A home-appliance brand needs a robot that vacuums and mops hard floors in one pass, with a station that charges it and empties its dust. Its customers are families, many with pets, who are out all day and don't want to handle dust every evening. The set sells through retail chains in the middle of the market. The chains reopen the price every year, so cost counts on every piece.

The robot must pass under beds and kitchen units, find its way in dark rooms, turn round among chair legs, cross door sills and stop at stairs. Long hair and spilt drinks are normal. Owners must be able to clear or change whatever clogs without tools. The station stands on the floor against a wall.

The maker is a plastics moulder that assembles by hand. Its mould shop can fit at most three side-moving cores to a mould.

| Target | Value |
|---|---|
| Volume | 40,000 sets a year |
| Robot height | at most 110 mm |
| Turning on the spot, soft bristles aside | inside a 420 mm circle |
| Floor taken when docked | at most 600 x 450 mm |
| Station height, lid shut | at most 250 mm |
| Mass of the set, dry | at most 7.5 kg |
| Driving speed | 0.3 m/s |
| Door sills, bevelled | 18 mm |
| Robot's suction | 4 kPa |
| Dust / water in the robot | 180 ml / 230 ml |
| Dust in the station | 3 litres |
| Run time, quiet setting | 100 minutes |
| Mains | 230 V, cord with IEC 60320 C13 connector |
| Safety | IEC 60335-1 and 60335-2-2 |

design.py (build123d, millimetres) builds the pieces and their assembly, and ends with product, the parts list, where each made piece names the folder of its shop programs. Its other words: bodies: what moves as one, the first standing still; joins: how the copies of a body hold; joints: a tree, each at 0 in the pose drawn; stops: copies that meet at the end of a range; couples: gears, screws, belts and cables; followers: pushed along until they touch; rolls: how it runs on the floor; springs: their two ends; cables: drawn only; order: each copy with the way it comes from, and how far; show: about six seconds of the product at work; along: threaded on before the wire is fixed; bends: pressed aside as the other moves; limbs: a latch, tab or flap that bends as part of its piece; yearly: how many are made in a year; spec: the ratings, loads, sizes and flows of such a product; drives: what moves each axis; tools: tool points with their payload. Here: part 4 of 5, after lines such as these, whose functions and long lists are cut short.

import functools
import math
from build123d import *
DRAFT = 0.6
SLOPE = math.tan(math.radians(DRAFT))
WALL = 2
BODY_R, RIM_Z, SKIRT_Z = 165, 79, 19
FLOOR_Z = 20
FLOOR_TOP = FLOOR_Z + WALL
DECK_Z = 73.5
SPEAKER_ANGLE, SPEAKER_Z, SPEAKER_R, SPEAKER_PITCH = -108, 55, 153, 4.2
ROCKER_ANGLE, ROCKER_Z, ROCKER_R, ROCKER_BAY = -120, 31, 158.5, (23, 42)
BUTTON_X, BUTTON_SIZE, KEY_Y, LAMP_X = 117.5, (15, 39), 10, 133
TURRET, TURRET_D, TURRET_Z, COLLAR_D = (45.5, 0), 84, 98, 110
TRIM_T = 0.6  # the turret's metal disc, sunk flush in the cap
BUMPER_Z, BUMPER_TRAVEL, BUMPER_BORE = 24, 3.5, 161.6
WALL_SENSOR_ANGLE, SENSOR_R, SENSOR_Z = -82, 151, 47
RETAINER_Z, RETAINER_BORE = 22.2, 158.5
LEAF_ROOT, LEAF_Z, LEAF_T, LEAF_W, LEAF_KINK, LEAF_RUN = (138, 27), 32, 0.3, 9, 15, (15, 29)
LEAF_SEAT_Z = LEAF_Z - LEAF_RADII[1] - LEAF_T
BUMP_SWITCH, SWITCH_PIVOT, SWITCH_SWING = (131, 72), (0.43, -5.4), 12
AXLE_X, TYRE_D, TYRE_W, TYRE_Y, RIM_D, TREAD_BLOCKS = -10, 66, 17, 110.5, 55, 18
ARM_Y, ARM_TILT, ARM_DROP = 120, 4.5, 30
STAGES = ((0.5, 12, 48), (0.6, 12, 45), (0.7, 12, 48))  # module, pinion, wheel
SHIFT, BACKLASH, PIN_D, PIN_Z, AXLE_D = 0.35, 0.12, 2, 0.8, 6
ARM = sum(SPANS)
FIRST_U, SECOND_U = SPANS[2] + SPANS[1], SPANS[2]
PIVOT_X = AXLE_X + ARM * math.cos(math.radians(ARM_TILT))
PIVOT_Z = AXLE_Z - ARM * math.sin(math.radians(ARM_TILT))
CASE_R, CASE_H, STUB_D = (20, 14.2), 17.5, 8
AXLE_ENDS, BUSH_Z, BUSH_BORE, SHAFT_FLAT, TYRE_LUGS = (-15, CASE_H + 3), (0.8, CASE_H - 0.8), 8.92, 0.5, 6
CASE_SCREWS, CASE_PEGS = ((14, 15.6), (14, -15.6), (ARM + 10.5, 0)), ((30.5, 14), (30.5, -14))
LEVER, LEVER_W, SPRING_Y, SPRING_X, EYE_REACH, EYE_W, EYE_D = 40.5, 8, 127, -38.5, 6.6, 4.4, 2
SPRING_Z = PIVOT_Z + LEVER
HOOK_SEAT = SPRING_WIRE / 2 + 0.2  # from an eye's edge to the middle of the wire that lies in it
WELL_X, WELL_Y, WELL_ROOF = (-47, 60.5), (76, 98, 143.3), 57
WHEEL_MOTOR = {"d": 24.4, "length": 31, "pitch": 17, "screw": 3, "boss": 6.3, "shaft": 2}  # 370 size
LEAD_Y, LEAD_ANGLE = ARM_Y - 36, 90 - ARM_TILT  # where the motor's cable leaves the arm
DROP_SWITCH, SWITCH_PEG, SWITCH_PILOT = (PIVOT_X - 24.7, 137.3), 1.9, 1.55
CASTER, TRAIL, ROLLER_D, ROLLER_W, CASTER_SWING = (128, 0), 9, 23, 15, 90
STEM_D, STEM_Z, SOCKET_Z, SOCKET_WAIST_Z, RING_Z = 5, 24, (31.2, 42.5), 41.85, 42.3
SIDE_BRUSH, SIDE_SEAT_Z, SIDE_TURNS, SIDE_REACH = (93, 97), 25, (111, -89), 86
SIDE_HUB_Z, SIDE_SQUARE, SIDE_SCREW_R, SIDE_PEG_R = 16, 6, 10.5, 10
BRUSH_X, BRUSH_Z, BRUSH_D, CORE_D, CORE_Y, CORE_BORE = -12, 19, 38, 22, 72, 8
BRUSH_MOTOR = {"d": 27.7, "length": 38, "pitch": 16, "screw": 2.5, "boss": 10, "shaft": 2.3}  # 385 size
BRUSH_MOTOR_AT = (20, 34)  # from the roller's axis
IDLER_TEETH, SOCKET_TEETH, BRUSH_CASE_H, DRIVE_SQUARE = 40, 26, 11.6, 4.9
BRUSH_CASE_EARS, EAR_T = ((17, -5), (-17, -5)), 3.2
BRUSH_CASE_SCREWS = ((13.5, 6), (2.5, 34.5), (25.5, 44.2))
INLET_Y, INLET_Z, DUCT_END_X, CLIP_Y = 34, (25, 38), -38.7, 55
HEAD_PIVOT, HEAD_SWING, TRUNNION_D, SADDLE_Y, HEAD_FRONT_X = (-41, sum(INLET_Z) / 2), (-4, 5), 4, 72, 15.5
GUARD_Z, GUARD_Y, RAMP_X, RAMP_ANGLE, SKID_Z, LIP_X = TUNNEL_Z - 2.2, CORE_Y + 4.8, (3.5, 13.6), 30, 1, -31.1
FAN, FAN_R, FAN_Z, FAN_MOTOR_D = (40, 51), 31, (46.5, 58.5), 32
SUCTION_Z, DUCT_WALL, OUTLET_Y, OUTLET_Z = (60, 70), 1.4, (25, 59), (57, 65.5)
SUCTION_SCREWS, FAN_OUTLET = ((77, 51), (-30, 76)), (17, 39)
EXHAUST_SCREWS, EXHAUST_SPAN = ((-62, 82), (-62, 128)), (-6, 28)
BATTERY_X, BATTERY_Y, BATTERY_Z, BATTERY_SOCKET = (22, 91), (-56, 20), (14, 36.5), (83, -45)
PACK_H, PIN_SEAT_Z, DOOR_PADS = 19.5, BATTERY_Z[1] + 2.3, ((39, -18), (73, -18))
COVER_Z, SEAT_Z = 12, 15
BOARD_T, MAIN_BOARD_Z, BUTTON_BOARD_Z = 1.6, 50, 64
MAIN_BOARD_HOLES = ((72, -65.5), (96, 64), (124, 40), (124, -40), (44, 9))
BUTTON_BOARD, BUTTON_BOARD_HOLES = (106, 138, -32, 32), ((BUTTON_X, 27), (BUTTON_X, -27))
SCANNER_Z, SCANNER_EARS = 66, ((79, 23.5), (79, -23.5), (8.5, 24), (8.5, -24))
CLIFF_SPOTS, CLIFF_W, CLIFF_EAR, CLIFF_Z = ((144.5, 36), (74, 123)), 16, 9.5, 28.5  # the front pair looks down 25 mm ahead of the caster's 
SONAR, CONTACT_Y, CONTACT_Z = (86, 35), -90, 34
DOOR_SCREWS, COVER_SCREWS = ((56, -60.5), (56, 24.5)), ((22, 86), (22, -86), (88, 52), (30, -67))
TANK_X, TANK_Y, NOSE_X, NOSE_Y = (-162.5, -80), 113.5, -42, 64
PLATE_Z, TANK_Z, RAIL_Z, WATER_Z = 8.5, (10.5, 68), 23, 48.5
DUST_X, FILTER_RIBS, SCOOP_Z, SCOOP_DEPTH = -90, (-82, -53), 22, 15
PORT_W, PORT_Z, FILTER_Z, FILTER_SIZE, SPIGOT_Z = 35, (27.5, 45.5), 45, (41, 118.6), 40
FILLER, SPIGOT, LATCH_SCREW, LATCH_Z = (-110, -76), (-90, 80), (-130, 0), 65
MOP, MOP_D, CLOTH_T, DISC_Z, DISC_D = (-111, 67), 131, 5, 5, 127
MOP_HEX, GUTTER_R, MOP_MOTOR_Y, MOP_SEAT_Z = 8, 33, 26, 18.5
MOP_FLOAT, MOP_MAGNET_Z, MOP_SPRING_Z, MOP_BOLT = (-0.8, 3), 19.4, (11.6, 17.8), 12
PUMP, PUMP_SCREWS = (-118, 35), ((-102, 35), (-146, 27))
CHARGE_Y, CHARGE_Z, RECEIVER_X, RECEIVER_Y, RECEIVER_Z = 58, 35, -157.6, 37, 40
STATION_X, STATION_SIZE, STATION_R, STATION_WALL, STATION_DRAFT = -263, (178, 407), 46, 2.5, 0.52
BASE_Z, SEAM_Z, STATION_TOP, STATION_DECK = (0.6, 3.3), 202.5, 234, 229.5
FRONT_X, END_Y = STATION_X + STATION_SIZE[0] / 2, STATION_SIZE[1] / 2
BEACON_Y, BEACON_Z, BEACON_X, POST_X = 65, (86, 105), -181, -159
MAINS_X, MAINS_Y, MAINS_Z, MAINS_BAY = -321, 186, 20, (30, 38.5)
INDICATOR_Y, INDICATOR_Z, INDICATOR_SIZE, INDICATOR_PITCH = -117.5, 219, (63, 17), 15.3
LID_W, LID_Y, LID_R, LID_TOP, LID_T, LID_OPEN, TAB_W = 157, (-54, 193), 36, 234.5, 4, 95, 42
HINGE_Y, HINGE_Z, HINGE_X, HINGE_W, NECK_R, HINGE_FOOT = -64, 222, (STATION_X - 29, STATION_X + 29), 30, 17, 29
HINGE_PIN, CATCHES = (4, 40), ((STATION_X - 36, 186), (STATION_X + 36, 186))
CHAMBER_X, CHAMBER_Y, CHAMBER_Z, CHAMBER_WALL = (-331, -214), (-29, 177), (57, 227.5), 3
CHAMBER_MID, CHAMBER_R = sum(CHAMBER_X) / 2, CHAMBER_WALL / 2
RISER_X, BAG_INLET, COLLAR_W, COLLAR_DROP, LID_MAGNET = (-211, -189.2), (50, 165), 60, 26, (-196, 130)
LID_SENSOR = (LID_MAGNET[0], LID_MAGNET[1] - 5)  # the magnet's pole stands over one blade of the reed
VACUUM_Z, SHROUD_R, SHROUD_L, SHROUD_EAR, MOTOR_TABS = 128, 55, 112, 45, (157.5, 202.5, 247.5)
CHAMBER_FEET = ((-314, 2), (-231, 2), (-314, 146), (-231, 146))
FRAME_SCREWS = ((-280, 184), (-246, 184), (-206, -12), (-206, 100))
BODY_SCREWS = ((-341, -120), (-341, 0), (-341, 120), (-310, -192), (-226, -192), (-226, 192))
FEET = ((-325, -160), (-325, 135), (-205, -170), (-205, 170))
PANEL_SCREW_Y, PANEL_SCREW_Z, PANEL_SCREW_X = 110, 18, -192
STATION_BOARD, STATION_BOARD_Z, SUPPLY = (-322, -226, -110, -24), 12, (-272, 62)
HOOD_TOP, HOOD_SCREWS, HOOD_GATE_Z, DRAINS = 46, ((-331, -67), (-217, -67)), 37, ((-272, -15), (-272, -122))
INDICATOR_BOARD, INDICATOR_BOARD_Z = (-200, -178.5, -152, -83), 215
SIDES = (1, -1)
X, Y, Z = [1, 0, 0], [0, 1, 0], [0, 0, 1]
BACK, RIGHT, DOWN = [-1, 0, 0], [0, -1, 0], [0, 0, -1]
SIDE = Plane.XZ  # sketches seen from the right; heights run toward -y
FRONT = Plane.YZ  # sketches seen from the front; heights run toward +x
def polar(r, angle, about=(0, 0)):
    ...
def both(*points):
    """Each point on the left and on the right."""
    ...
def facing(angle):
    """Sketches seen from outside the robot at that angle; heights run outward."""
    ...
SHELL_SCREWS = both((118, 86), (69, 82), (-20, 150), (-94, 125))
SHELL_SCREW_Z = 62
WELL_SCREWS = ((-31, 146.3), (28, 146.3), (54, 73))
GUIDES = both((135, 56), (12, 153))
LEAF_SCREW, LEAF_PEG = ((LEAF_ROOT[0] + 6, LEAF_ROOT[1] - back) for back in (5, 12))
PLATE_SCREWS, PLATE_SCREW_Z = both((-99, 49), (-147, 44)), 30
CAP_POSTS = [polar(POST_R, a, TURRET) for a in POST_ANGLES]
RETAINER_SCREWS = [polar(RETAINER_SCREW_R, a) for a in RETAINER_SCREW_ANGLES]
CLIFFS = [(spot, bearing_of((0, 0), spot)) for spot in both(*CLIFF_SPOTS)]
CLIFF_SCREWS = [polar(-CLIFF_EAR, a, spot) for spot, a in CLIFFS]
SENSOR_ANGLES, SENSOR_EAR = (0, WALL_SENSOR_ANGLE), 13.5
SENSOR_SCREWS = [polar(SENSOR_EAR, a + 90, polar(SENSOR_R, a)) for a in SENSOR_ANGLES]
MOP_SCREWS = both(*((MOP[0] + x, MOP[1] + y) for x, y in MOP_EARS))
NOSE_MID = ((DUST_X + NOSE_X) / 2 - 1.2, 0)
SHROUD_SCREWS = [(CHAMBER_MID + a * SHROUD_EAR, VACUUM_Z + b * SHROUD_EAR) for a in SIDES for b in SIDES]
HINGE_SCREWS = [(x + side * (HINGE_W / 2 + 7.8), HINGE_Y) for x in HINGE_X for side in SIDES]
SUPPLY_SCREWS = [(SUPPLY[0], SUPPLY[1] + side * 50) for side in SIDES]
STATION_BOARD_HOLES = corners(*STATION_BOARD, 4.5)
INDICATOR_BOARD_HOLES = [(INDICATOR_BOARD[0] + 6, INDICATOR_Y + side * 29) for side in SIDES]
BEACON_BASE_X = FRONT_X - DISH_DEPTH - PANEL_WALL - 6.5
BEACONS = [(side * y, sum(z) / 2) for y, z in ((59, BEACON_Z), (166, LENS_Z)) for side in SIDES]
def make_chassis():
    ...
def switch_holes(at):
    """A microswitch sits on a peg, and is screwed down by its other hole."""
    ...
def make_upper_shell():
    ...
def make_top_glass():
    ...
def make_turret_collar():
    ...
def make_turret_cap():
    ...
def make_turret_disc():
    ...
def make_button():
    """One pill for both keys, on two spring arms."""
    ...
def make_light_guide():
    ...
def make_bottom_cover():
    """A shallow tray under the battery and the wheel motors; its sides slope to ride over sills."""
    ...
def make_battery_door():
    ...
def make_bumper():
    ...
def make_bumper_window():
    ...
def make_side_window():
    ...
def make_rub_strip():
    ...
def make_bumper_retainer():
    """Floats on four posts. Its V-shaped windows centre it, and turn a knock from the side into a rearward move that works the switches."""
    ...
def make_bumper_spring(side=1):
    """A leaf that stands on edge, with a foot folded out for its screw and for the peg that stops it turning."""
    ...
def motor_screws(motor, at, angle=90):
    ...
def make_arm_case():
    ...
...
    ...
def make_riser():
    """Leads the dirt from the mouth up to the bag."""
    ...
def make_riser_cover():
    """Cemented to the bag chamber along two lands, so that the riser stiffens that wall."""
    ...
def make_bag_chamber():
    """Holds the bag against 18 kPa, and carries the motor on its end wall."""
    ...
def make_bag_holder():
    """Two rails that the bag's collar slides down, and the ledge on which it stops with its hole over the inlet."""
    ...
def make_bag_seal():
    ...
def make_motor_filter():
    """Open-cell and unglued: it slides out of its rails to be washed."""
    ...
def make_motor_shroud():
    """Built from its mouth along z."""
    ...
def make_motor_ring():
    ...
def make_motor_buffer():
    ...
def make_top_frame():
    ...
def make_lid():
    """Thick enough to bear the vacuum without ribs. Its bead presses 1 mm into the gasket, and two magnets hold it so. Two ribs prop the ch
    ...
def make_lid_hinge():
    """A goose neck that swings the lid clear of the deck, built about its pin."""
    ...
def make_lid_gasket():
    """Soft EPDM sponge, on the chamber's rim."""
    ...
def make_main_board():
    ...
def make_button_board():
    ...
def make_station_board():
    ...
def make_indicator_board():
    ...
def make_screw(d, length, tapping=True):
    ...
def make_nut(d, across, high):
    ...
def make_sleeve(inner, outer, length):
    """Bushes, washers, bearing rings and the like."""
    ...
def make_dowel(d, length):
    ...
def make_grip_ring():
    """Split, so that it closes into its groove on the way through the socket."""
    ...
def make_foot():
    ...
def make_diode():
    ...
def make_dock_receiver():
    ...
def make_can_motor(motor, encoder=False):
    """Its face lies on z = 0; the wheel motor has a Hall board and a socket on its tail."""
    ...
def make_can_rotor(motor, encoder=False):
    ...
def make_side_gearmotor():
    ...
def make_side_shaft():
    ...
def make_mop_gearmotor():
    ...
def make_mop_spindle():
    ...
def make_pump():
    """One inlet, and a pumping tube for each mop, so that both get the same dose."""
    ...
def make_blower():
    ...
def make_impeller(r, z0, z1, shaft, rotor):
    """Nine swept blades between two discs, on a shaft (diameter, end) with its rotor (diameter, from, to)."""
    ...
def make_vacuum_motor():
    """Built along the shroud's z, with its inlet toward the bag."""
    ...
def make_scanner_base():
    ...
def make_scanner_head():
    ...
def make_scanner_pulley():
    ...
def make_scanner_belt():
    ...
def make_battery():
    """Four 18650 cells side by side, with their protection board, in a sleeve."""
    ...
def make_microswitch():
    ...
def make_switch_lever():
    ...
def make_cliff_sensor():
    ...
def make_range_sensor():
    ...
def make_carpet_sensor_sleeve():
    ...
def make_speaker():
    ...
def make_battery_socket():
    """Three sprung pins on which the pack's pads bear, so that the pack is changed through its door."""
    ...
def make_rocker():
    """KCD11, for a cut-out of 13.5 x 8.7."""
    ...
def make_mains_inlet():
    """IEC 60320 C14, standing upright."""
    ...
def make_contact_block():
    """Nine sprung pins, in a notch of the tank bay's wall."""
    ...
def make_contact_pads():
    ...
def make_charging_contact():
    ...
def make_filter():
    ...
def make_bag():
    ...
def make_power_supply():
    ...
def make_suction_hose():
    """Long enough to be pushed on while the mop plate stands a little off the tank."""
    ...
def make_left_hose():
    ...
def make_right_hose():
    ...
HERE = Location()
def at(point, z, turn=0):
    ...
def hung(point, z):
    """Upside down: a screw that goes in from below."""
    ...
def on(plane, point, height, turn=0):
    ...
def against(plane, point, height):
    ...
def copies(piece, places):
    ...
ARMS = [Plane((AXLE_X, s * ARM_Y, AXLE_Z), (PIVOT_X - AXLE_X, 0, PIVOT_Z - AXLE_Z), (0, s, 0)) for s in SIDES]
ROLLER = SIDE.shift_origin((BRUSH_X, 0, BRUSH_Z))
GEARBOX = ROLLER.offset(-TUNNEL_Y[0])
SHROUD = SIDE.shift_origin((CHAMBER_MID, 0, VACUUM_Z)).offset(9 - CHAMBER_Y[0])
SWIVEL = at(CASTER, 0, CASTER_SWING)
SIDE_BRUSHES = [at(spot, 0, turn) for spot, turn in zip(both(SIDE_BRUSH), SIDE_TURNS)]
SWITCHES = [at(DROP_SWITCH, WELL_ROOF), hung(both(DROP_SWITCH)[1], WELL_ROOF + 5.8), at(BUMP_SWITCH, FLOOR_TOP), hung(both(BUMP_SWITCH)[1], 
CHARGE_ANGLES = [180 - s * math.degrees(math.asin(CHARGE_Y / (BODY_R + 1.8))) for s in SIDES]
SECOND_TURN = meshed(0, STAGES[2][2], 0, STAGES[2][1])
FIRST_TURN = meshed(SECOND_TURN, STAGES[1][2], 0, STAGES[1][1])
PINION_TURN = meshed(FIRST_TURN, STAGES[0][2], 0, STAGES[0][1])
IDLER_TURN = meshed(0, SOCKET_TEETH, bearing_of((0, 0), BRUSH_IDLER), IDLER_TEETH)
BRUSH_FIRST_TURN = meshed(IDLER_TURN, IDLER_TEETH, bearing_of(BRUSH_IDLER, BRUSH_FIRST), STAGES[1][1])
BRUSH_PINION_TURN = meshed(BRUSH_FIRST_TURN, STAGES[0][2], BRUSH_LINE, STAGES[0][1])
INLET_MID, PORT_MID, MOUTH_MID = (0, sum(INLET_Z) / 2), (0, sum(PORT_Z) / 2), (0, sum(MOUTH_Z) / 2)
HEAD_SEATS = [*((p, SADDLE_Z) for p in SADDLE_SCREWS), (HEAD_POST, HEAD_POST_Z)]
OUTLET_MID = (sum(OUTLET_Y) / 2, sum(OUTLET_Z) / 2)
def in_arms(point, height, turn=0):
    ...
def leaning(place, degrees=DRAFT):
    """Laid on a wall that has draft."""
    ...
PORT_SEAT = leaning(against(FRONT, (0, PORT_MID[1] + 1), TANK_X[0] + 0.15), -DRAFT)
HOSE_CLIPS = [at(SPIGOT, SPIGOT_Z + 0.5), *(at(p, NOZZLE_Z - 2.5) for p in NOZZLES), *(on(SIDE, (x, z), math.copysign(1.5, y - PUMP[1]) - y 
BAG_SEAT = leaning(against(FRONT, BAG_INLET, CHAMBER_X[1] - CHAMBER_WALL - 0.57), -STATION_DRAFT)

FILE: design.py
SCREWS = {
    "Screw 2.9x9.5": {
        "left well": [hung(p, FLOOR_Z) for p in both(*WELL_SCREWS)[::2]],
        "right well": [hung(p, FLOOR_Z) for p in both(*WELL_SCREWS)[1::2]],
        "brush head": [at(p, z + 0.8) for p, z in HEAD_SEATS],
        "brush case": [on(GEARBOX, p, EAR_T) for p in BRUSH_CASE_EARS],
        "exhaust": [hung(p, FLOOR_Z) for p in EXHAUST_SCREWS],
        "suction": [at(p, SUCTION_Z[0] + WALL) for p in SUCTION_SCREWS],
        "main board": [at(p, MAIN_BOARD_Z + BOARD_T) for p in MAIN_BOARD_HOLES],
        "shell": [hung(p, SHELL_SCREW_Z - WALL) for p in SHELL_SCREWS],
        "cover": [hung(p, SEAT_Z) for p in COVER_SCREWS],
        "door": [hung(p, SEAT_Z) for p in DOOR_SCREWS],
        "latch": [at(LATCH_SCREW, LATCH_Z + WALL)],
        "mop motors": [at(p, MOP_SEAT_Z + WALL) for p in MOP_SCREWS],
        "pump": [at(p, MOP_SEAT_Z + WALL) for p in PUMP_SCREWS],
        "mop plate": [hung(p, PLATE_SCREW_Z - WALL) for p in PLATE_SCREWS],
        "station board": [at(p, STATION_BOARD_Z + BOARD_T) for p in STATION_BOARD_HOLES],
        "supply": [at(p, STATION_BOARD_Z + WALL) for p in SUPPLY_SCREWS],
        "hood": [at(p, STATION_BOARD_Z + WALL) for p in HOOD_SCREWS],
        "panel": [against(FRONT, (s * PANEL_SCREW_Y, PANEL_SCREW_Z), PANEL_SCREW_X - 2.4) for s in SIDES],
        "station shell": [at(p, STATION_BOARD_Z + 2.5) for p in BODY_SCREWS],
        "shroud": [on(SIDE, p, 11.5 - CHAMBER_Y[0]) for p in SHROUD_SCREWS],
        "chamber": [hung(p, CHAMBER_Z[0] - 8 - WALL) for p in CHAMBER_FEET],
        "indicator": [hung(p, INDICATOR_BOARD_Z) for p in INDICATOR_BOARD_HOLES],
        "frame": [at(p, STATION_DECK) for p in FRAME_SCREWS]},
    "Screw 2.9x6.5": {
        "guides": [at(p, BUMPER_Z + 1) for p in GUIDES],
        "hinges": [hung(p, HINGE_Z - 2.9) for p in HINGE_SCREWS]},
    "Screw 2.2x6.5": {
        "left arm": [on(ARMS[0], p, CASE_H + 1) for p in CASE_SCREWS],
        "right arm": [on(ARMS[1], p, CASE_H + 1) for p in CASE_SCREWS],
        "brush cover": [on(GEARBOX, p, BRUSH_CASE_H + WALL) for p in BRUSH_CASE_SCREWS],
        "cliff": [at(p, CLIFF_Z + WALL) for p in CLIFF_SCREWS],
        "leaves": [at(p, LEAF_SEAT_Z + LEAF_T) for p in both(LEAF_SCREW)],
        "retainer": [hung(p, RETAINER_Z) for p in RETAINER_SCREWS],
        "scanner": [hung(p, SCANNER_Z - WALL) for p in SCANNER_EARS],
        "button board": [hung(p, BUTTON_BOARD_Z) for p in BUTTON_BOARD_HOLES],
        "range": [hung(p, SENSOR_Z + 12 - WALL) for p in SENSOR_SCREWS]},
    "Screw 2x10": {"switches": [at(p, z + 5.8) for switch, z in ((DROP_SWITCH, WELL_ROOF), (BUMP_SWITCH, FLOOR_TOP)) for p in both(switch_holes(switch)[1])]},
    "Screw 2.2x13": {"turret": [hung(p, DECK_Z) for p in CAP_POSTS]},
    # The machine screws have a locking patch.
    "Screw M3x5": {
        "left motor": [on(ARMS[0], p, WALL) for p in motor_screws(WHEEL_MOTOR, (ARM, 0))],
        "right motor": [on(ARMS[1], p, WALL) for p in motor_screws(WHEEL_MOTOR, (ARM, 0))],
        "side motors": [hung(polar(SIDE_SCREW_R, a, p), SIDE_SEAT_Z) for p in both(SIDE_BRUSH) for a in (0, 180)]},
    "Screw M2x12": {f"{hand} mop": [at(p, MOP_SPRING_Z[1])] for hand, p in zip(("left", "right"), both(MOP))},
    "Screw M2.5x5": {"brush motor": [on(GEARBOX, p, WALL) for p in motor_screws(BRUSH_MOTOR, BRUSH_MOTOR_AT, BRUSH_LINE + 90)]}}


def screw_places(kind):
    return sum(SCREWS[kind].values(), [])


if __name__ == "__main__":
    assembly = Compound(children=[
        HERE * make_chassis(),  # Chassis-1
        HERE * make_upper_shell(),  # Upper shell-1
        HERE * make_top_glass(),  # Top glass-1
        HERE * make_turret_collar(),  # Turret collar-1
        HERE * make_turret_cap(),  # Turret cap-1
        at(TURRET, TURRET_Z - TRIM_T) * make_turret_disc(),  # Turret disc-1
        HERE * make_button(),  # Button-1
        at((LAMP_X, 0), 0) * make_light_guide(),  # Light guide-1
        HERE * make_bottom_cover(),  # Bottom cover-1
        HERE * make_battery_door(),  # Battery door-1
        HERE * make_bumper(),  # Bumper-1
        HERE * make_bumper_window(),  # Bumper window-1
        HERE * make_side_window(),  # Side window-1
        HERE * make_rub_strip(),  # Rub strip-1
        HERE * make_bumper_retainer(),  # Bumper retainer-1
        HERE * make_bumper_spring(),  # Left bumper spring-1
        HERE * make_bumper_spring(-1),  # Right bumper spring-1
        HERE * make_wheel_housing(),  # Left wheel housing-1
        HERE * make_wheel_housing(-1),  # Right wheel housing-1
        *copies(make_wheel_spring(), [on(FRONT, (s * SPRING_Y, SPRING_Z), SPRING_X - HOOK_SEAT, 90) for s in SIDES]),  # Wheel spring
        *copies(make_arm_case(), in_arms((0, 0), 0)),  # Arm case
        ARMS[0].location * make_arm_cover(),  # Left arm cover-1
        ARMS[1].location * make_arm_cover(-1),  # Right arm cover-1
        *copies(make_can_motor(WHEEL_MOTOR, True), [on(arm, (ARM, 0), 0, turn) for arm, turn in zip(ARMS, (0, 180))]),  # Wheel motor
        *copies(make_can_rotor(WHEEL_MOTOR, True), in_arms((ARM, 0), 0, PINION_TURN)),  # Wheel motor rotor
        *copies(make_encoder_cap(), [on(arm, (ARM, 0), 0, -s * (LEAD_ANGLE + ARM_TILT)) for arm, s in zip(ARMS, SIDES)]),  # Encoder cap
        *copies(make_motor_pinion(), in_arms((ARM, 0), 0, PINION_TURN)),  # Motor pinion
        on(GEARBOX, BRUSH_MOTOR_AT, 0, BRUSH_PINION_TURN) * make_brush_pinion(),  # Brush pinion-1
        *copies(make_first_gear(), [*in_arms((FIRST_U, 0), 0, FIRST_TURN), on(GEARBOX, BRUSH_FIRST, 0, BRUSH_FIRST_TURN)]),  # First gear
        *copies(make_second_gear(), in_arms((SECOND_U, 0), 0, SECOND_TURN)),  # Second gear
        *copies(make_axle_gear(), in_arms((0, 0), 0)),  # Axle gear
        *copies(make_axle(), in_arms((0, 0), 0)),  # Axle
        *copies(make_dowel(PIN_D, 18), in_arms((FIRST_U, 0), PIN_Z) + in_arms((SECOND_U, 0), PIN_Z)),  # Long gear pin
        *copies(make_sleeve(AXLE_D + 0.05, 9, 3), [*in_arms((0, 0), BUSH_Z[0]), *in_arms((0, 0), BUSH_Z[1]), on(GEARBOX, (0, 0), BRUSH_CASE_H)]),  # Bush
        *copies(make_wheel_hub(), in_arms((0, 0), TYRE_Y - ARM_Y)),  # Wheel hub
        *copies(make_tyre(), in_arms((0, 0), TYRE_Y - ARM_Y)),  # Tyre
        SWIVEL * make_caster_fork(),  # Caster fork-1
        SWIVEL * make_caster_stem(),  # Caster stem-1
        SWIVEL * on(SIDE, (TRAIL, ROLLER_D / 2), 0) * make_caster_roller(),  # Caster roller-1
        SWIVEL * on(SIDE, (TRAIL, ROLLER_D / 2), -15) * make_dowel(3, 30),  # Caster pin-1

        at(CASTER, RING_Z) * make_grip_ring(),  # Caster ring-1
        *copies(make_side_gearmotor(), [at(p, 0) for p in both(SIDE_BRUSH)]),  # Side gearmotor
        *copies(make_side_shaft(), SIDE_BRUSHES),  # Side gearmotor shaft
        *copies(make_side_brush_hub(), SIDE_BRUSHES),  # Side brush hub
        *copies(make_bristle_arm(), [hub * Rotation(0, 0, 120 * k) for hub in SIDE_BRUSHES for k in range(3)]),  # Bristle arm
        HERE * make_brush_housing(),  # Brush housing-1
        HERE * make_brush_guard(),  # Brush guard-1
        against(FRONT, (0, GUARD_Z / 2), LIP_X) * make_scraper_lip(),  # Scraper lip-1
        GEARBOX.location * make_brush_gear_case(),  # Brush gear case-1
        GEARBOX.location * make_brush_gear_cover(),  # Brush gear cover-1
        on(GEARBOX, BRUSH_MOTOR_AT, 0, BRUSH_LINE) * make_can_motor(BRUSH_MOTOR),  # Brush motor-1
        on(GEARBOX, BRUSH_MOTOR_AT, 0, BRUSH_PINION_TURN) * make_can_rotor(BRUSH_MOTOR),  # Brush motor rotor-1
        on(GEARBOX, BRUSH_IDLER, 0, IDLER_TURN) * make_idler_gear(),  # Idler gear-1
        GEARBOX.location * make_socket_gear(),  # Socket gear-1
        GEARBOX.location * make_sleeve(10.05, 13, 3),  # Socket bush-1
        *copies(make_dowel(PIN_D, 12), [on(GEARBOX, p, PIN_Z) for p in (BRUSH_FIRST, BRUSH_IDLER)]),  # Short gear pin
        ROLLER.location * make_roller_core(),  # Roller core-1
        ROLLER.location * make_drive_plug(),  # Drive plug-1
        against(ROLLER, (0, 0), 0) * make_idler_plug(),  # Idler plug-1
        *copies(make_roller_blade(), [on(ROLLER, (0, 0), 0, a) * Rotation(0, 90, 0) * Pos(0, 0, -1) for a in (0, 180)]),  # Roller blade
        *copies(make_bristle_strip(), [on(ROLLER, (0, 0), 0, a) * Rotation(0, 90, 0) * Pos(0, 0, -1) for a in (90, 270)]),  # Bristle strip
        *copies(make_hair_felt(), [on(ROLLER, (0, 0), CORE_Y + 3), against(ROLLER, (0, 0), -CORE_Y - 3)]),  # Hair felt
        against(ROLLER, (0, 0), -CORE_Y) * make_dowel(3, 12),  # Roller pin-1
        against(ROLLER, (0, 0), -CORE_Y - 7) * make_sleeve(3, 5.2, 4),  # Bearing inner ring-1
        against(ROLLER, (0, 0), -CORE_Y - 7) * make_sleeve(5.26, 10, 4),  # Bearing outer ring-1
        against(ROLLER, (0, 0), 0) * make_bearing_cap(),  # Bearing cap-1
        at(FAN, 0) * make_blower(),  # Blower-1
        at(FAN, 0) * make_impeller(28, FAN_Z[0] + 1.8, FAN_Z[1] - 1.8, (3, FAN_Z[0] - 16.9), (21, FAN_Z[0] - 4.1, FAN_Z[0] - 13.9)),  # Blower impeller-1
        at(FAN, 0) * make_fan_mount(),  # Fan mount-1
        at(FAN, FAN_Z[1]) * make_fan_gasket(),  # Fan gasket-1
        HERE * make_suction_duct(),  # Suction duct-1
        HERE * make_suction_duct_lid(),  # Suction duct lid-1
        HERE * make_exhaust_duct(),  # Exhaust duct-1
        HERE * make_exhaust_duct_lid(),  # Exhaust duct lid-1
        against(FRONT, INLET_MID, DUCT_END_X + 0.1) * make_inlet_seal(),  # Inlet seal-1
        leaning(on(FRONT, OUTLET_MID, NOSE_X - SLOPE * (OUTLET_MID[1] - RAIL_Z))) * make_outlet_seal(),  # Outlet seal-1
        HERE * make_scanner_base(),  # Scanner base-1
        at(TURRET, 0) * make_scanner_head(),  # Scanner head-1
        HERE * make_scanner_pulley(),  # Scanner pulley-1
        HERE * make_scanner_belt(),  # Scanner belt-1
        HERE * make_battery(),  # Battery-1
        *copies(make_battery_pad(), [at(p, BATTERY_Z[0]) for p in DOOR_PADS]),  # Battery pad
        hung(BATTERY_SOCKET, PIN_SEAT_Z) * make_battery_socket(),  # Battery socket-1
        at((0, 0), MAIN_BOARD_Z) * make_main_board(),  # Main board-1
        at((0, 0), BUTTON_BOARD_Z) * make_button_board(),  # Button board-1
        *copies(make_microswitch(), SWITCHES),  # Microswitch
        *copies(make_switch_lever(), SWITCHES),  # Switch lever
        *copies(make_cliff_sensor(), [at(spot, 0, angle) for spot, angle in CLIFFS]),  # Cliff sensor
        *copies(make_range_sensor(), [at(polar(SENSOR_R, a), 0, a) for a in SENSOR_ANGLES]),  # Range sensor
        at(SONAR, 0) * make_carpet_sensor_sleeve(),  # Carpet sensor sleeve-1
        at(SONAR, 14) * make_dowel(14, 12),  # Carpet sensor-1
        leaning(on(facing(SPEAKER_ANGLE), (0, SPEAKER_Z), SPEAKER_R - SLOPE * (SPEAKER_Z - FLOOR_TOP))) * make_speaker(),  # Speaker-1
        on(facing(ROCKER_ANGLE), (0, ROCKER_Z), ROCKER_R - 0.02) * make_rocker(),  # Power switch-1
        at((0, CONTACT_Y), CONTACT_Z) * make_contact_block(),  # Contact block-1
        HERE * make_tank(),  # Tank-1
        HERE * make_tank_lid(),  # Tank lid-1
        at(FILLER, 0) * make_filler_plug(),  # Filler plug-1
        HERE * make_filter_hatch(),  # Filter hatch-1
        at(NOSE_MID, FILTER_Z) * make_prefilter(),  # Prefilter-1
        at(NOSE_MID, FILTER_Z + 3) * make_filter(),  # Filter-1
        *copies(make_filter_seal(), [at(NOSE_MID, z) for z in (FILTER_Z + 5, TANK_Z[1] - 3)]),  # Filter seal
        leaning(against(FRONT, (0, INLET_MID[1] + 1.5), NOSE_X - 2.57), -DRAFT) * make_inlet_flap(),  # Inlet flap-1
        PORT_SEAT * make_port_flap(),  # Port flap-1
        PORT_SEAT * Pos(0, 2.7, 1) * make_flap_plate(),  # Flap plate-1
        leaning(on(FRONT, (0, SCOOP_Z), DUST_X - 0.2 + SLOPE * (TANK_Z[1] - SCOOP_Z))) * make_scoop(),  # Scoop-1
        HERE * make_tank_latch(),  # Tank latch-1
        HERE * make_mop_plate(),  # Mop plate-1
        HERE * make_bay_seal(),  # Bay seal-1
        *copies(make_mop_gearmotor(), [at(p, 0, turn) for p, turn in zip(both(MOP), (0, 180))]),  # Mop gearmotor
        *copies(make_mop_spindle(), [at(p, 0) for p in both(MOP)]),  # Mop spindle
        *copies(make_dowel(6, 3), [at(p, MOP_MAGNET_Z) for p in both(MOP)]),  # Mop magnet
        *copies(make_sleeve(12, 18, 3), [at(p, TANK_Z[0]) for p in both(MOP)]),  # Lip seal
        *copies(make_mop_disc(), [at(p, 0) for p in both(MOP)]),  # Mop disc
        *copies(make_mop_spring(), [at(p, MOP_SPRING_Z[0]) for p in both(MOP)]),  # Mop spring
        *copies(make_nut(2, 4, 1.6), [at(p, MOP_SPRING_Z[1] - MOP_BOLT) for p in both(MOP)]),  # Nut M2
        *copies(make_sleeve(76, 120, 1), [at(p, DISC_Z - 1) for p in both(MOP)]),  # Hook and loop ring
        *copies(make_mop_cloth(), [at(p, 0) for p in both(MOP)]),  # Mop cloth
        HERE * make_pump(),  # Pump-1
        HERE * make_suction_hose(),  # Suction hose-1
        HERE * make_left_hose(),  # Left hose-1
        HERE * make_right_hose(),  # Right hose-1
        *copies(make_sleeve(3.96, 5, 2), HOSE_CLIPS),  # Hose clip
        at((0, CONTACT_Y), CONTACT_Z) * make_contact_pads(),  # Contact pads-1
        *copies(make_charging_plate(), [leaning(on(facing(a), (0, CHARGE_Z), BODY_R - SLOPE * (CHARGE_Z - RAIL_Z))) for a in CHARGE_ANGLES]),  # Charging plate
        *copies(make_dock_receiver(), [against(FRONT, (s * RECEIVER_Y, RECEIVER_Z), RECEIVER_X) for s in SIDES]),  # Dock receiver
        HERE * make_station_base(),  # Station base-1
        HERE * make_station_shell(),  # Station shell-1
        HERE * make_front_panel(),  # Front panel-1
        HERE * make_corner_lens(),  # Left corner lens-1
        HERE * make_corner_lens(-1),  # Right corner lens-1
        on(FRONT, (0, sum(BEACON_Z) / 2), BEACON_X - 0.5) * make_beacon_lens(),  # Beacon lens-1
        on(FRONT, (INDICATOR_Y, INDICATOR_Z), FRONT_X - 1.2) * make_indicator_lens(),  # Indicator lens-1
        *copies(make_diode(), [on(FRONT, p, BEACON_BASE_X) for p in BEACONS]),  # Beacon
        *copies(make_charging_contact(), [on(FRONT, (s * CHARGE_Y, CHARGE_Z), POST_X) for s in SIDES]),  # Charging contact
        HERE * make_suction_mouth(),  # Suction mouth-1
        on(FRONT, MOUTH_MID, RISER_X[1]) * make_riser_seal(),  # Riser seal-1
        HERE * make_riser(),  # Riser-1
        HERE * make_riser_cover(),  # Riser cover-1
        HERE * make_bag_chamber(),  # Bag chamber-1
        BAG_SEAT * make_bag_holder(),  # Bag holder-1
        BAG_SEAT * make_bag_seal(),  # Bag seal-1
        HERE * make_bag(),  # Dust bag-1
        leaning(against(SIDE, (CHAMBER_MID, VACUUM_Z), -CHAMBER_Y[0] - CHAMBER_WALL - 0.9), -STATION_DRAFT) * make_motor_filter(),  # Motor filter-1
        SHROUD.location * make_motor_shroud(),  # Motor shroud-1
        SHROUD.location * make_motor_ring(),  # Motor ring-1
        SHROUD.location * make_motor_buffer(),  # Motor buffer-1
        SHROUD.location * make_vacuum_motor(),  # Vacuum motor-1
        SHROUD.location * make_impeller(43, 20, 9, (8, 102.9), (37, 48.1, 91.9)),  # Vacuum rotor-1
        against(SIDE, (MAINS_X, MAINS_Z), -MAINS_Y - 0.35) * make_mains_inlet(),  # Mains inlet-1
        at(SUPPLY, 0) * make_power_supply(),  # Power supply-1
        at((0, 0), STATION_BOARD_Z) * make_station_board(),  # Station board-1
        HERE * make_board_hood(),  # Board hood-1
        at((0, 0), INDICATOR_BOARD_Z) * make_indicator_board(),  # Indicator board-1
        HERE * make_top_frame(),  # Top frame-1
        at((CHAMBER_MID, sum(CHAMBER_Y) / 2), CHAMBER_Z[1]) * make_lid_gasket(),  # Lid gasket-1
        HERE * make_lid(),  # Lid-1
        *copies(make_lid_hinge(), [on(FRONT, (HINGE_Y, HINGE_Z), x) for x in HINGE_X]),  # Lid hinge
        *copies(make_dowel(*HINGE_PIN), [on(FRONT, (HINGE_Y, HINGE_Z), x - HINGE_PIN[1] / 2) for x in HINGE_X]),  # Hinge pin
        at(LID_MAGNET, STATION_DECK + 0.4) * make_dowel(6, 3),  # Lid magnet-1
        *copies(make_dowel(8, 3), [at(p, z) for z in (STATION_DECK + 0.1, STATION_DECK - 3.05) for p in CATCHES]),  # Catch magnet
        at(LID_SENSOR, STATION_DECK - WALL - 3) * flat_piece(6, 20, 3, r=1),  # Lid sensor-1
        *copies(make_foot(), [at(p, 3) for p in FEET]),  # Foot
        *copies(make_sleeve(3.2, 9, 0.8), [at(p, BUMPER_Z + 0.2) for p in GUIDES] + [at(p, HINGE_Z - 2.9) for p in HINGE_SCREWS] + [at(*seat) for seat in HEAD_SEATS]),  # Washer
        *copies(make_screw(2.9, 9.5), screw_places("Screw 2.9x9.5")),  # Screw 2.9x9.5
        *copies(make_screw(2.9, 6.5), screw_places("Screw 2.9x6.5")),  # Screw 2.9x6.5
        *copies(make_screw(2.2, 6.5), screw_places("Screw 2.2x6.5")),  # Screw 2.2x6.5
        *copies(make_screw(2, 10), screw_places("Screw 2x10")),  # Screw 2x10
        *copies(make_screw(2.2, 13), screw_places("Screw 2.2x13")),  # Screw 2.2x13
        *copies(make_screw(3, 5, False), screw_places("Screw M3x5")),  # Screw M3x5
        *copies(make_screw(2, MOP_BOLT, False), screw_places("Screw M2x12")),  # Screw M2x12
        *copies(make_screw(2.5, 5, False), screw_places("Screw M2.5x5")),  # Screw M2.5x5
    ])


# ---------------------------------------------------------------- the product

BLACK, GLOSS, INSIDE, GREY = "#2a292c plastic", "#0d0c0f plastic", "#3a3a3e plastic", "#77777c plastic"
WHITE, RUBBER, FOAM = "#e8e6df plastic", "black rubber", "#141416 rubber"
POM, NYLON, NBR = "acetal (POM)", "PA6-GF30", "rubber NBR"
HANDS = (("left", "Left", 1, 1), ("right", "Right", 2, -1))  # name, title, copy number, side


def made(material, finish, *names, **more):
    return {name: {"folder": name.lower().replace(" ", "_"), "material": material, "finish": finish, **more} for name in names}


def bought(name, finish, grams, **more):
    return {"bought": name, "finish": finish, "grams": grams, **more}


def tapped(d, points, z0, z1):
    return [{"male": False, "d": d, "pitch": {2.5: 0.45, 3: 0.5}[d], "from": [*p, z0], "to": [*p, z1]} for p in points]


def screws(*groups):
    """The names of the screws of these groups."""
    return [f"{kind}-{k + 1}" for kind, sets in SCREWS.items() for k, group in enumerate(g for g, places in sets.items() for _ in places) if group in groups]


def some(piece, *numbers):
    return [f"{piece}-{n}" for n in numbers]


def first(*pieces):
    return [f"{piece}-1" for piece in pieces]


def spot(plane, point, height):
    return list(plane.from_local_coords((*point, height)))


def hinge(name, base, place, axis, **more):
    return {"name": name, "type": "hinge", "on": base, "moves": name, "at": list(place), "axis": axis, **more}


def put(names, way=None, travel=40, **more):
    return {"put": [names] if isinstance(names, str) else names, **({"from": list(way), "travel": travel} if way else {}), **more}


def group(name, *steps):
    return {"group": name, "steps": list(steps)}


WHEEL_UNIT = "DC motor 370, 14.4 V 6 W, 6000 rpm, with flatted shaft and two-channel Hall encoder"
BRUSH_UNIT = "DC motor 385, 14.4 V 12 W, 10500 rpm, with flatted shaft"
SIDE_UNIT = "geared DC motor 50:1, 14.4 V 1.5 W, 160 rpm, square shaft"
MOP_UNIT = "geared DC motor 55:1, 14.4 V 5 W, 150 rpm, hexagon socket"
BLOWER_UNIT = "brushless blower motor 14.4 V 40 W, 27000 rpm, 4 kPa, with driver"
VACUUM_UNIT = "universal vacuum motor 230 V 800 W with thermostat and thermal fuse"
SCANNER_UNIT = "360 degree laser scanner 5 V 1.5 W with motor and belt"
SWITCH_UNIT = "lever microswitch 30 V 0.1 A"

pieces = {
    **made("ABS", BLACK, "Upper shell", "Turret collar", "Turret cap", "Bumper", "Bottom cover", "Battery door", "Chassis", "Tank", "Tank lid", "Mop plate", "Filter hatch",
           "Lid", "Lid hinge"),
    **made("ABS", INSIDE, "Button", "Left wheel housing", "Right wheel housing", "Brush housing", "Brush guard", "Roller core", "Drive plug", "Idler plug", "Bearing cap", "Riser", "Riser cover",
           "Scoop"),
    **made("ABS", "#48484d plastic", "Mop disc"),
    **made("ABS V0", BLACK, "Station base", "Station shell", "Front panel", "Top frame", "Bag chamber", "Bag holder", "Board hood"),
    **made("PC", GLOSS, "Bumper window", "Side window", "Left corner lens", "Right corner lens", "Beacon lens", "Indicator lens", "Flap plate"),
    **made("PC", "clear", "Light guide"),
    **made("PP", "#c9cacc plastic", "Suction duct", "Suction duct lid", "Exhaust duct", "Exhaust duct lid"),
    **made(NYLON, BLACK, "Arm case", "Left arm cover", "Right arm cover", "Encoder cap", "Caster fork", "Brush gear case", "Brush gear cover"),
    **made("PA6-GF30 V0", INSIDE, "Motor shroud"),
    **made(POM, WHITE, "First gear", "Axle gear", "Socket gear"),
    **made(POM, BLACK, "Wheel hub", "Caster roller", "Tank latch"),
    **made("PA6", BLACK, "Bumper retainer", "Side brush hub"),
    **made("PA6", "#d9cfa8 plastic", "Motor pinion", "Brush pinion", "Second gear", "Idler gear"),
    **made(NBR, RUBBER, "Tyre", "Fan mount", "Motor ring", "Motor buffer", "Roller blade", "Inlet flap", "Port flap", "Scraper lip"),
    **made(NBR, "#343337 rubber", "Rub strip"),
    **made("silicone", RUBBER, "Suction mouth", "Filler plug", "Carpet sensor sleeve", "Bay seal"),
    **made("foam", FOAM, "Fan gasket", "Inlet seal", "Outlet seal", "Battery pad", "Prefilter", "Filter seal", "Riser seal", "Bag seal", "Motor filter",
           "Lid gasket"),
    **made("felt", GREY, "Hair felt", "Mop cloth"),
    **made("aluminium 5052-H32", "#55555a paint", "Turret disc"),
    **made("brass C260", "nickel", "Charging plate"),
    **made("stainless spring steel 301", "stainless steel", "Left bumper spring", "Right bumper spring", flexible=True),
    **made("spring steel", "zinc steel", "Wheel spring"),
    **made("stainless steel 304", "stainless steel", "Mop spring"),
    **made("cold-heading steel C10C", "nickel", "Axle", "Caster stem"),
    **made("FR4", "#1d5c34 plastic", "Main board", "Button board", "Station board", "Indicator board"),
    "Top glass": bought("toughened glass 3 mm, black on its back, cut to size", GLOSS, 525, material="glass"),
    "Wheel motor": bought(WHEEL_UNIT, "zinc steel", 38, threads=tapped(3, motor_screws(WHEEL_MOTOR, (0, 0)), 0, -4)),
    "Wheel motor rotor": bought(WHEEL_UNIT, "steel", 20),
    "Brush motor": bought(BRUSH_UNIT, "zinc steel", 52, threads=tapped(2.5, motor_screws(BRUSH_MOTOR, (0, 0)), 0, -4)),
    "Brush motor rotor": bought(BRUSH_UNIT, "steel", 28),
    "Side gearmotor": bought(SIDE_UNIT, "zinc steel", 42, threads=tapped(3, [polar(SIDE_SCREW_R, a) for a in (0, 180)], SIDE_SEAT_Z + WALL, SIDE_SEAT_Z + WALL + 5)),
    "Side gearmotor shaft": bought(SIDE_UNIT, WHITE, 2),
    "Mop gearmotor": bought(MOP_UNIT, "zinc steel", 66),
    "Mop spindle": bought(MOP_UNIT, WHITE, 4),
    "Blower": bought(BLOWER_UNIT, GLOSS, 85),
    "Blower impeller": bought(BLOWER_UNIT, GREY, 25),
    "Vacuum motor": bought(VACUUM_UNIT, "zinc steel", 720),
    "Vacuum rotor": bought(VACUUM_UNIT, "aluminium", 330),
    "Scanner base": bought(SCANNER_UNIT, INSIDE, 75),
    "Scanner head": bought(SCANNER_UNIT, GLOSS, 60),
    "Scanner pulley": bought(SCANNER_UNIT, WHITE, 3),
    "Scanner belt": bought(SCANNER_UNIT, RUBBER, 1, material="rubber"),
    "Microswitch": bought(SWITCH_UNIT, GLOSS, 1),
    "Switch lever": bought(SWITCH_UNIT, "stainless steel", 0.1),
    "Pump": bought("twin-tube peristaltic water pump 14.4 V 1 W, with barbed nipples", WHITE, 34),
    "Hose clip": bought("spring clip for 4 mm hose", "stainless steel", 0.1, material="stainless steel"),
    **{f"{name} hose": bought(f"silicone hose 2.5 x 4, {length} long", "#dfe6e8 rubber", round(length / 110, 1), material="silicone", tube=4)
       for name, length in (("Suction", 63), ("Left", 33), ("Right", 106))},
    "Battery": bought("lithium-ion battery pack, four 18650 cells, 14.4 V 3200 mAh, with protection board, fuse, thermistor and contact pads", "#2a62b8 plastic", 200),
    "Battery socket": bought("snap-in spring-loaded battery connector, 3 poles, 10 A, 3 mm of travel", GLOSS, 2),
    "Power supply": bought("enclosed power supply 100-240 V to 20 V 24 W, with fuse", GLOSS, 120),
    "Mains inlet": bought("mains inlet IEC 60320 C14, 250 V 10 A, snap-in", GLOSS, 9),
    "Power switch": bought("rocker switch KCD11, 24 V 6 A", GLOSS, 2),
    "Speaker": bought("speaker 24 mm, 8 ohm 1 W, with adhesive pad", "zinc steel", 6),
    "Cliff sensor": bought("infrared cliff sensor 3.3 V", GLOSS, 3),
    "Range sensor": bought("infrared range sensor 3.3 V", GLOSS, 3),
    "Carpet sensor": bought("ultrasonic carpet sensor 300 kHz 3.3 V", "aluminium", 4),
    "Dock receiver": bought("infrared receiver module 38 kHz 3.3 V, with amplifier and daylight filter", GLOSS, 0.5),
    "Lid sensor": bought("reed switch 24 V in a self-adhesive case", WHITE, 1),
    "Beacon": bought("infrared emitting diode 5 mm, 940 nm, 100 mA, 50 degree beam", "clear", 0.3),
    "Contact block": bought("spring-loaded connector, 9 poles, 2 A", GLOSS, 3),
    "Contact pads": bought("target connector, 9 poles, 2 A", GLOSS, 2),
    "Charging contact": bought("snap-in spring-loaded charging contact 3 A, nickel plated", "nickel", 3, material="brass"),
    "Filter": bought("pleated H12 filter in a frame", WHITE, 9),
    "Dust bag": bought("nonwoven dust bag, 3 litres, with card collar", WHITE, 30, material="fabric"),
    "Bristle arm": bought("nylon bristle tuft in a rubber sleeve", RUBBER, 1.5, material="rubber"),
    "Bristle strip": bought("nylon strip brush, 2 mm back", "#3c4f9e plastic", 3, material="PA6"),
    "Hook and loop ring": bought("self-adhesive hook and loop ring", GREY, 3, material="fabric"),
    "Lip seal": bought("shaft lip seal 12x18x3", RUBBER, 1, material="rubber"),
    "Bush": bought("sintered bronze bush 6x9x3", "bronze", 0.8, material="sintered bronze"),
    "Socket bush": bought("sintered bronze bush 10x13x3", "bronze", 1.2, material="sintered bronze"),
    "Caster ring": bought("round wire snap ring 0.5 mm, for a 5 mm stem", "steel", 0.02, material="spring steel", flexible=True),
    "Caster pin": bought("grooved pin ISO 8740, 3x30", "zinc steel", 1.7, material="steel"),
    "Washer": bought("large washer ISO 7093, 3.2x9", "zinc steel", 0.35, material="steel"),
    **{name: {"bought": size} for name, size in {
        "Long gear pin": "ISO2338 2x18", "Short gear pin": "ISO2338 2x12", "Roller pin": "ISO2338 3x12", "Hinge pin": "ISO2338 4x40", "Catch magnet": "MAGNET 8x3",
        "Bearing inner ring": "BEARING 623", "Bearing outer ring": "BEARING 623", "Mop magnet": "MAGNET 6x3", "Lid magnet": "MAGNET 6x3", "Foot": "FOOT 10x3",
        "Screw 2.9x9.5": "TAPPING 2.9x9.5", "Screw 2.9x6.5": "TAPPING 2.9x6.5", "Screw 2.2x6.5": "TAPPING 2.2x6.5", "Screw 2x10": "TAPPING 2x10",
        "Screw 2.2x13": "TAPPING 2.2x13", "Screw M3x5": "ISO7045 M3x5", "Screw M2x12": "ISO7045 M2x12", "Nut M2": "ISO4032 M2", "Screw M2.5x5": "ISO7045 M2.5x5"}.items()}}

bodies = {
    "robot": ["Chassis-1"],
    "bumper": first("Bumper", "Bumper window", "Side window", "Rub strip", "Bumper retainer") + screws("retainer"),
    "caster": first("Caster fork", "Caster stem", "Caster pin", "Caster ring"),
    "caster roller": ["Caster roller-1"],
    "brush head": first("Brush housing", "Brush guard", "Scraper lip", "Inlet seal", "Brush gear case", "Brush gear cover", "Brush motor", "Socket bush", "Bearing outer ring", "Bearing cap")
    + some("Short gear pin", 1, 2) + ["Bush-5"] + screws("brush case", "brush cover", "brush motor"),
    "main brush": first("Roller core", "Drive plug", "Idler plug", "Roller pin", "Bearing inner ring", "Socket gear") + some("Roller blade", 1, 2) + some("Bristle strip", 1, 2) + some("Hair felt", 1, 2),
    "brush idler": ["Idler gear-1"],
    "brush first gear": ["First gear-3"],
    "brush rotor": ["Brush motor rotor-1", "Brush pinion-1"],
    "fan": ["Blower impeller-1"],
    "scanner": ["Scanner head-1"],
    "scanner pulley": ["Scanner pulley-1"],
    "station": first("Station base", "Station shell", "Front panel", "Left corner lens", "Right corner lens", "Beacon lens", "Indicator lens", "Suction mouth", "Riser seal", "Riser", "Riser cover",
                     "Bag chamber", "Bag holder", "Bag seal", "Dust bag", "Motor filter", "Motor shroud", "Motor ring", "Motor buffer", "Vacuum motor", "Mains inlet", "Power supply", "Station board", "Indicator board",
                     "Board hood", "Top frame", "Lid gasket", "Lid sensor")
    + some("Beacon", 1, 2, 3, 4) + some("Charging contact", 1, 2) + some("Foot", 1, 2, 3, 4) + some("Washer", 5, 6, 7, 8)
    + some("Hinge pin", 1, 2) + some("Catch magnet", 3, 4) + screws("station board", "supply", "hood", "panel", "station shell", "shroud", "chamber", "indicator", "frame", "hinges"),
    "station fan": ["Vacuum rotor-1"],
    "lid": first("Lid", "Lid magnet") + some("Lid hinge", 1, 2) + some("Catch magnet", 1, 2)}

joints = [
    {"name": "bumper", "type": "slide", "on": "robot", "moves": "bumper", "at": [BODY_R, 0, BUMPER_Z], "axis": BACK, "range": [0, BUMPER_TRAVEL]},
    hinge("caster", "robot", (*CASTER, SOCKET_Z[0] + 5), Z),
    hinge("caster roller", "caster", (*polar(TRAIL, CASTER_SWING, CASTER), ROLLER_D / 2), X),
    # The brush head lies on the floor by its own weight, and follows it
    hinge("brush head", "robot", (HEAD_PIVOT[0], 0, HEAD_PIVOT[1]), RIGHT, range=list(HEAD_SWING), lifted=True, holds_by="load"),
    hinge("main brush", "brush head", spot(ROLLER, (0, 0), 0), Y),
    hinge("brush idler", "brush head", spot(GEARBOX, BRUSH_IDLER, 8), Y),
    hinge("brush first gear", "brush head", spot(GEARBOX, BRUSH_FIRST, 6), Y),
    hinge("brush rotor", "brush head", spot(GEARBOX, BRUSH_MOTOR_AT, 0), Y),
    hinge("fan", "robot", (*FAN, FAN_Z[0]), Z),
    hinge("scanner", "robot", (*TURRET, SCANNER_Z), Z),
    hinge("scanner pulley", "robot", (0, 0, SCANNER_Z), Z),
    # The station stands free on the floor and the robot drives away from it; nothing joins or guides them
    {"name": "undock", "type": "slide", "on": "robot", "moves": "station", "at": [FRONT_X, 0, CHARGE_Z], "axis": BACK, "range": [0, 260], "loose": True},
    hinge("station fan", "station", spot(SHROUD, (0, 0), 45), Y),
    # Shut, the lid is held by its magnets (23 N against the gasket's 6 N); open, it leans past centre on its stop
    hinge("lid", "station", (STATION_X, HINGE_Y, HINGE_Z), X, range=[0, LID_OPEN], holds_by="hand")]

couples = [
    {"follows": "brush idler", "drive": "main brush", "ratio": -SOCKET_TEETH / IDLER_TEETH, "between": ["Idler gear-1", "Socket gear-1"]},
    {"follows": "brush first gear", "drive": "brush idler", "ratio": -IDLER_TEETH / STAGES[1][1], "between": ["First gear-3", "Idler gear-1"]},
    {"follows": "brush rotor", "drive": "brush first gear", "ratio": -STAGES[0][2] / STAGES[0][1], "between": ["Brush pinion-1", "First gear-3"]},
    {"follows": "scanner pulley", "drive": "scanner", "between": ["Scanner pulley-1", "Scanner head-1"], "belt": "Scanner belt-1"}]

drives = [
    {"joint": "main brush", "by": ["Brush motor-1", "Brush motor rotor-1"], "rated": 0.07, "peak": 0.25, "speed": 7200},
    {"joint": "fan", "by": ["Blower-1", "Blower impeller-1"], "rated": 0.011, "peak": 0.017, "speed": 162000},  # 79 m/s at the impeller's tip, for 4 kPa
    {"joint": "scanner", "by": ["Scanner base-1", "Scanner head-1"], "rated": 0.005, "peak": 0.015, "speed": 1800},
    {"joint": "station fan", "by": ["Vacuum motor-1", "Vacuum rotor-1"], "rated": 0.16, "peak": 0.4, "speed": 192000}]

stops = [
    {"joint": "bumper", "at": 0, "between": ["Bumper retainer-1", "Chassis-1"]},
    {"joint": "bumper", "at": BUMPER_TRAVEL, "between": ["Bumper retainer-1", "Chassis-1"]},
    {"joint": "brush head", "at": HEAD_SWING[0], "between": ["Brush housing-1", "Chassis-1"]},
    {"joint": "brush head", "at": HEAD_SWING[1], "between": ["Brush housing-1", "Washer-11"]},
    {"joint": "lid", "at": 0, "between": ["Lid-1", "Top frame-1"]},
    {"joint": "lid", "at": LID_OPEN, "between": ["Lid hinge-1", "Top frame-1"]}]

# The two flaps are glued along their top edge only, and the air bends them open
joins = [[a if a[-1].isdigit() else f"{a}-1", b if b[-1].isdigit() else f"{b}-1", how] for how, pairs in {
    "glue": [("Top glass", "Upper shell"), ("Turret disc", "Turret cap"), ("Bumper window", "Bumper"), ("Side window", "Bumper"), ("Rub strip", "Bumper"), ("Speaker", "Chassis"),
             ("Scraper lip", "Brush guard"), ("Contact block", "Chassis"), ("Fan gasket", "Blower"), ("Outlet seal", "Tank"), ("Inlet seal", "Brush housing"),
             ("Inlet flap", "Tank"), ("Port flap", "Tank"), ("Contact pads", "Tank"), ("Flap plate", "Port flap"), ("Scoop", "Tank"),
             ("Left corner lens", "Front panel"), ("Right corner lens", "Front panel"), ("Beacon lens", "Front panel"),
             ("Indicator lens", "Top frame"), ("Riser seal", "Riser"), ("Riser cover", "Bag chamber"), ("Lid gasket", "Bag chamber"), ("Lid magnet", "Lid"),
             ("Lid sensor", "Top frame"), ("Bag seal", "Bag chamber"), ("Bag holder", "Bag chamber"), ("Catch magnet-3", "Top frame"), ("Catch magnet-4", "Top frame"), ("Light guide", "Upper shell"),
             ("Drive plug", "Roller core"), ("Idler plug", "Roller core"), ("Roller pin", "Idler plug"), ("Bearing outer ring", "Bearing cap"), ("Filter seal-1", "Filter"), ("Filter seal-2", "Filter hatch"),
             *((f"{piece}-{n}", host) for piece, host, count in (("Roller blade", "Roller core", 2), ("Bristle strip", "Roller core", 2), ("Charging plate", "Tank", 2), ("Dock receiver", "Tank", 2),
                                                                 ("Beacon", "Front panel", 4), ("Foot", "Station base", 4), ("Lid hinge", "Lid", 2),
                                                                 ("Catch magnet", "Lid", 2), ("Battery pad", "Battery door", 2)) for n in range(1, count + 1))],
    "weld": [("Button", "Upper shell"), ("Suction duct lid", "Suction duct"), ("Exhaust duct lid", "Exhaust duct"), ("Tank lid", "Tank"), ("Riser cover", "Riser")],
    "press": [("Suction hose", "Tank"), ("Suction hose", "Pump"), ("Left hose", "Pump"), ("Right hose", "Pump"), ("Left hose", "Mop plate"), ("Right hose", "Mop plate"), ("Bay seal", "Tank"),
              ("Caster stem", "Caster fork"), ("Caster pin", "Caster fork"), ("Brush pinion", "Brush motor rotor"),
              ("Socket bush", "Brush gear case"), ("Bush-5", "Brush gear cover"),
              ("Hair felt-1", "Drive plug"), ("Hair felt-2", "Idler plug"),
              ("Bearing inner ring", "Roller pin"), ("Fan mount", "Chassis"), ("Blower", "Fan mount"), ("Carpet sensor sleeve", "Chassis"), ("Carpet sensor", "Carpet sensor sleeve"),
              ("Filler plug", "Tank lid"), ("Filter seal-1", "Tank"), ("Filter seal-2", "Tank"), ("Suction mouth", "Front panel"), ("Motor ring", "Vacuum motor"),
              ("Motor buffer", "Vacuum motor")],
    "clamp": [(f"Hose clip-{n}", f"{name} hose") for n, name in enumerate(2 * ("Suction", "Left", "Right"), 1)],
    "snap": [("Caster ring", "Caster stem"), ("Brush guard", "Brush housing"), ("Power switch", "Chassis"), ("Tank latch", "Upper shell"), ("Mains inlet", "Station shell"),
             ("Battery socket", "Chassis"), ("Charging contact-1", "Front panel"), ("Charging contact-2", "Front panel")],
    "rests": [("Dust bag", "Bag chamber"), ("Dust bag", "Bag holder"), ("Motor filter", "Bag chamber")]}.items() for a, b in pairs]

springs, followers, arm_steps = [], [], []
bends = [["Inlet seal-1", "Tank-1"]]  # the foam gives as the brush head tilts
for (hand, Hand, n, side), frame in zip(HANDS, ARMS):
    arm, wheel, cover, housing, out, inward = f"{hand} arm", f"{hand} wheel", f"{Hand} arm cover-1", f"{Hand} wheel housing-1", [0, side, 0], [0, -side, 0]
    case, motor, rotor, pinion, gear_1, gear_2, gear_3, axle, hub, tyre, cap = (f"{piece}-{n}" for piece in (
        "Arm case", "Wheel motor", "Wheel motor rotor", "Motor pinion", "First gear", "Second gear", "Axle gear", "Axle", "Wheel hub", "Tyre", "Encoder cap"))
    gear_pins, bushes, bristles = some("Long gear pin", n, n + 2), some("Bush", n, n + 2), some("Bristle arm", *range(3 * n - 2, 3 * n + 1))
    shaft, brush_hub, spindle, magnet, mop, hooks, cloth, mop_spring, nut = (f"{piece}-{n}" for piece in (
        "Side gearmotor shaft", "Side brush hub", "Mop spindle", "Mop magnet", "Mop disc", "Hook and loop ring", "Mop cloth", "Mop spring", "Nut M2"))
    centre = (MOP[0], side * MOP[1])
    bodies.update({
        arm: [case, cover, motor, cap, *gear_pins, *bushes, *screws(arm, f"{hand} motor")],
        wheel: [hub, tyre, axle, gear_3], f"{hand} second gear": [gear_2], f"{hand} first gear": [gear_1], f"{hand} rotor": [rotor, pinion],
        f"{hand} side brush": [shaft, brush_hub, *bristles], f"{hand} mop": [spindle, magnet, nut, mop_spring, *screws(f"{hand} mop")], f"{hand} pad": [mop, hooks, cloth]})
    joints += [
        hinge(arm, "robot", (PIVOT_X, side * TYRE_Y, PIVOT_Z), RIGHT, range=[0, ARM_DROP], lifted=True),
        hinge(wheel, arm, spot(frame, (0, 0), 0), Y),
        hinge(f"{hand} second gear", arm, spot(frame, (SECOND_U, 0), 11), Y),
        hinge(f"{hand} first gear", arm, spot(frame, (FIRST_U, 0), 6), Y),
        hinge(f"{hand} rotor", arm, spot(frame, (ARM, 0), 0), Y),
        hinge(f"{hand} side brush", "robot", (SIDE_BRUSH[0], side * SIDE_BRUSH[1], SIDE_SEAT_Z + 4), [0, 0, -side]),
        hinge(f"{hand} mop", "robot", (*centre, 18), [0, 0, -side]),
        {"name": f"{hand} pad", "type": "slide", "on": f"{hand} mop", "moves": f"{hand} pad", "at": [*centre, MOP_SPRING_Z[0]], "axis": DOWN, "range": list(MOP_FLOAT), "lifted": True}]
    train = ((wheel, gear_3), (f"{hand} second gear", gear_2), (f"{hand} first gear", gear_1), (f"{hand} rotor", pinion))
    couples += [{"follows": fast, "drive": slow, "ratio": -large / small, "between": [fast_gear, slow_gear]}
                for (slow, slow_gear), (fast, fast_gear), (_, small, large) in zip(train, train[1:], reversed(STAGES))]
    drives += [
        {"joint": wheel, "by": [motor, rotor], "rated": 0.4, "peak": 0.9, "speed": 540},
        {"joint": f"{hand} side brush", "by": [f"Side gearmotor-{n}", shaft], "rated": 0.05, "peak": 0.15, "speed": 960},
        {"joint": f"{hand} mop", "by": [f"Mop gearmotor-{n}", spindle], "rated": 0.2, "peak": 0.5, "speed": 900}]
    stops += [{"joint": arm, "at": 0, "between": [case, housing]}, {"joint": arm, "at": ARM_DROP, "between": [cover, housing]},
              {"joint": f"{hand} pad", "at": MOP_FLOAT[0], "between": [mop, spindle]}, {"joint": f"{hand} pad", "at": MOP_FLOAT[1], "between": [mop, nut]}]
    springs.append({"copy": f"Wheel spring-{n}", "from": ["robot", [SPRING_X - HOOK_SEAT, side * SPRING_Y, SPRING_Z]],
                    "to": [arm, [PIVOT_X - EYE_REACH + HOOK_SEAT, side * SPRING_Y, SPRING_Z]]})
    springs.append({"copy": mop_spring, "from": [f"{hand} pad", [*centre, MOP_SPRING_Z[0]]], "to": [f"{hand} mop", [*centre, MOP_SPRING_Z[1]]]})
    for name, k, presser in ((f"{hand} drop switch", n, cover), (f"{hand} bump switch", n + 2, "Bumper retainer-1")):
        bodies[name] = [f"Switch lever-{k}"]
        joints.append(hinge(name, "robot", spot(Plane(SWITCHES[k - 1]), SWITCH_PIVOT, 2.9), [0, 0, side], range=[0, SWITCH_SWING]))
        followers.append({"joint": name, "between": [f"Switch lever-{k}", presser], "toward": -1})
    bends += [[f"{Hand} bumper spring-1", "Bumper retainer-1"], *([tuft, tyre] for tuft in bristles)]
    joins += [[a, b, "press"] for a, b in ((pinion, rotor), (cap, motor), (gear_3, axle), (hub, axle), (tyre, hub), (bushes[0], case), (bushes[1], cover),
                                           (f"Lip seal-{n}", "Mop plate-1"))]
    joins += [[brush_hub, shaft, "snap"], [magnet, spindle, "glue"], [*screws(f"{hand} mop"), magnet, "magnet"], [hooks, mop, "glue"], *([tuft, brush_hub, "glue"] for tuft in bristles)]
    joins.append([nut, *screws(f"{hand} mop"), "glue"])  # thread lock: the nut is a stop, and draws nothing up
    joins.append([cloth, hooks, "sew"])
    arm_steps += [
        group(f"{hand} axle", put(axle), put(gear_3, out)),
        group(f"{hand} cover", put(cover), put(bushes[1], inward)),
        group(f"{hand} rim", put(hub), put(tyre, inward)),
        group(f"{hand} module", put(case), put([bushes[0], *gear_pins], out), put([motor, rotor], inward), put(screws(f"{hand} motor"), out), put(pinion, out), put(cap, inward),
              put(gear_1, out), put(gear_2, out), put(f"@{hand} axle", out), put(f"@{hand} cover", out), put(screws(arm), out), put(f"@{hand} rim", inward)),
        group(f"{hand} brush", put(brush_hub), put(bristles, DOWN)),
        group(f"{hand} pad", put(mop), put(mop_spring, Z), put(screws(f"{hand} mop"), Z), put(nut, DOWN), put(hooks, DOWN), put(cloth, DOWN))]


def outward(angle):
    return [*polar(1, angle), 0]


order = [
    *arm_steps,
    group("caster", put("Caster fork-1"), put("Caster stem-1", DOWN), put("Caster roller-1", DOWN), put("Caster pin-1", X), put("Caster ring-1", Z)),
    group("brush cover", put("Brush gear cover-1"), put("Bush-5", Y)),
    group("brush gearbox", put("Brush gear case-1"), put(["Socket bush-1", *some("Short gear pin", 1, 2)], RIGHT), put(first("Brush motor", "Brush motor rotor"), Y), put(screws("brush motor"), RIGHT),
          put("Brush pinion-1", RIGHT), put("First gear-3", RIGHT), put("Idler gear-1", RIGHT), put("Socket gear-1", RIGHT), put("@brush cover", RIGHT), put(screws("brush cover"), RIGHT)),
    group("brush unit", put("Brush housing-1"), put("@brush gearbox", RIGHT, 60), put(screws("brush case"), RIGHT), put("Inlet seal-1", BACK)),
    group("guard", put("Brush guard-1"), put("Scraper lip-1", BACK)),
    group("door", put("Battery door-1"), put(some("Battery pad", 1, 2), Z)),
    group("port flap", put("Port flap-1"), put("Flap plate-1", BACK)),
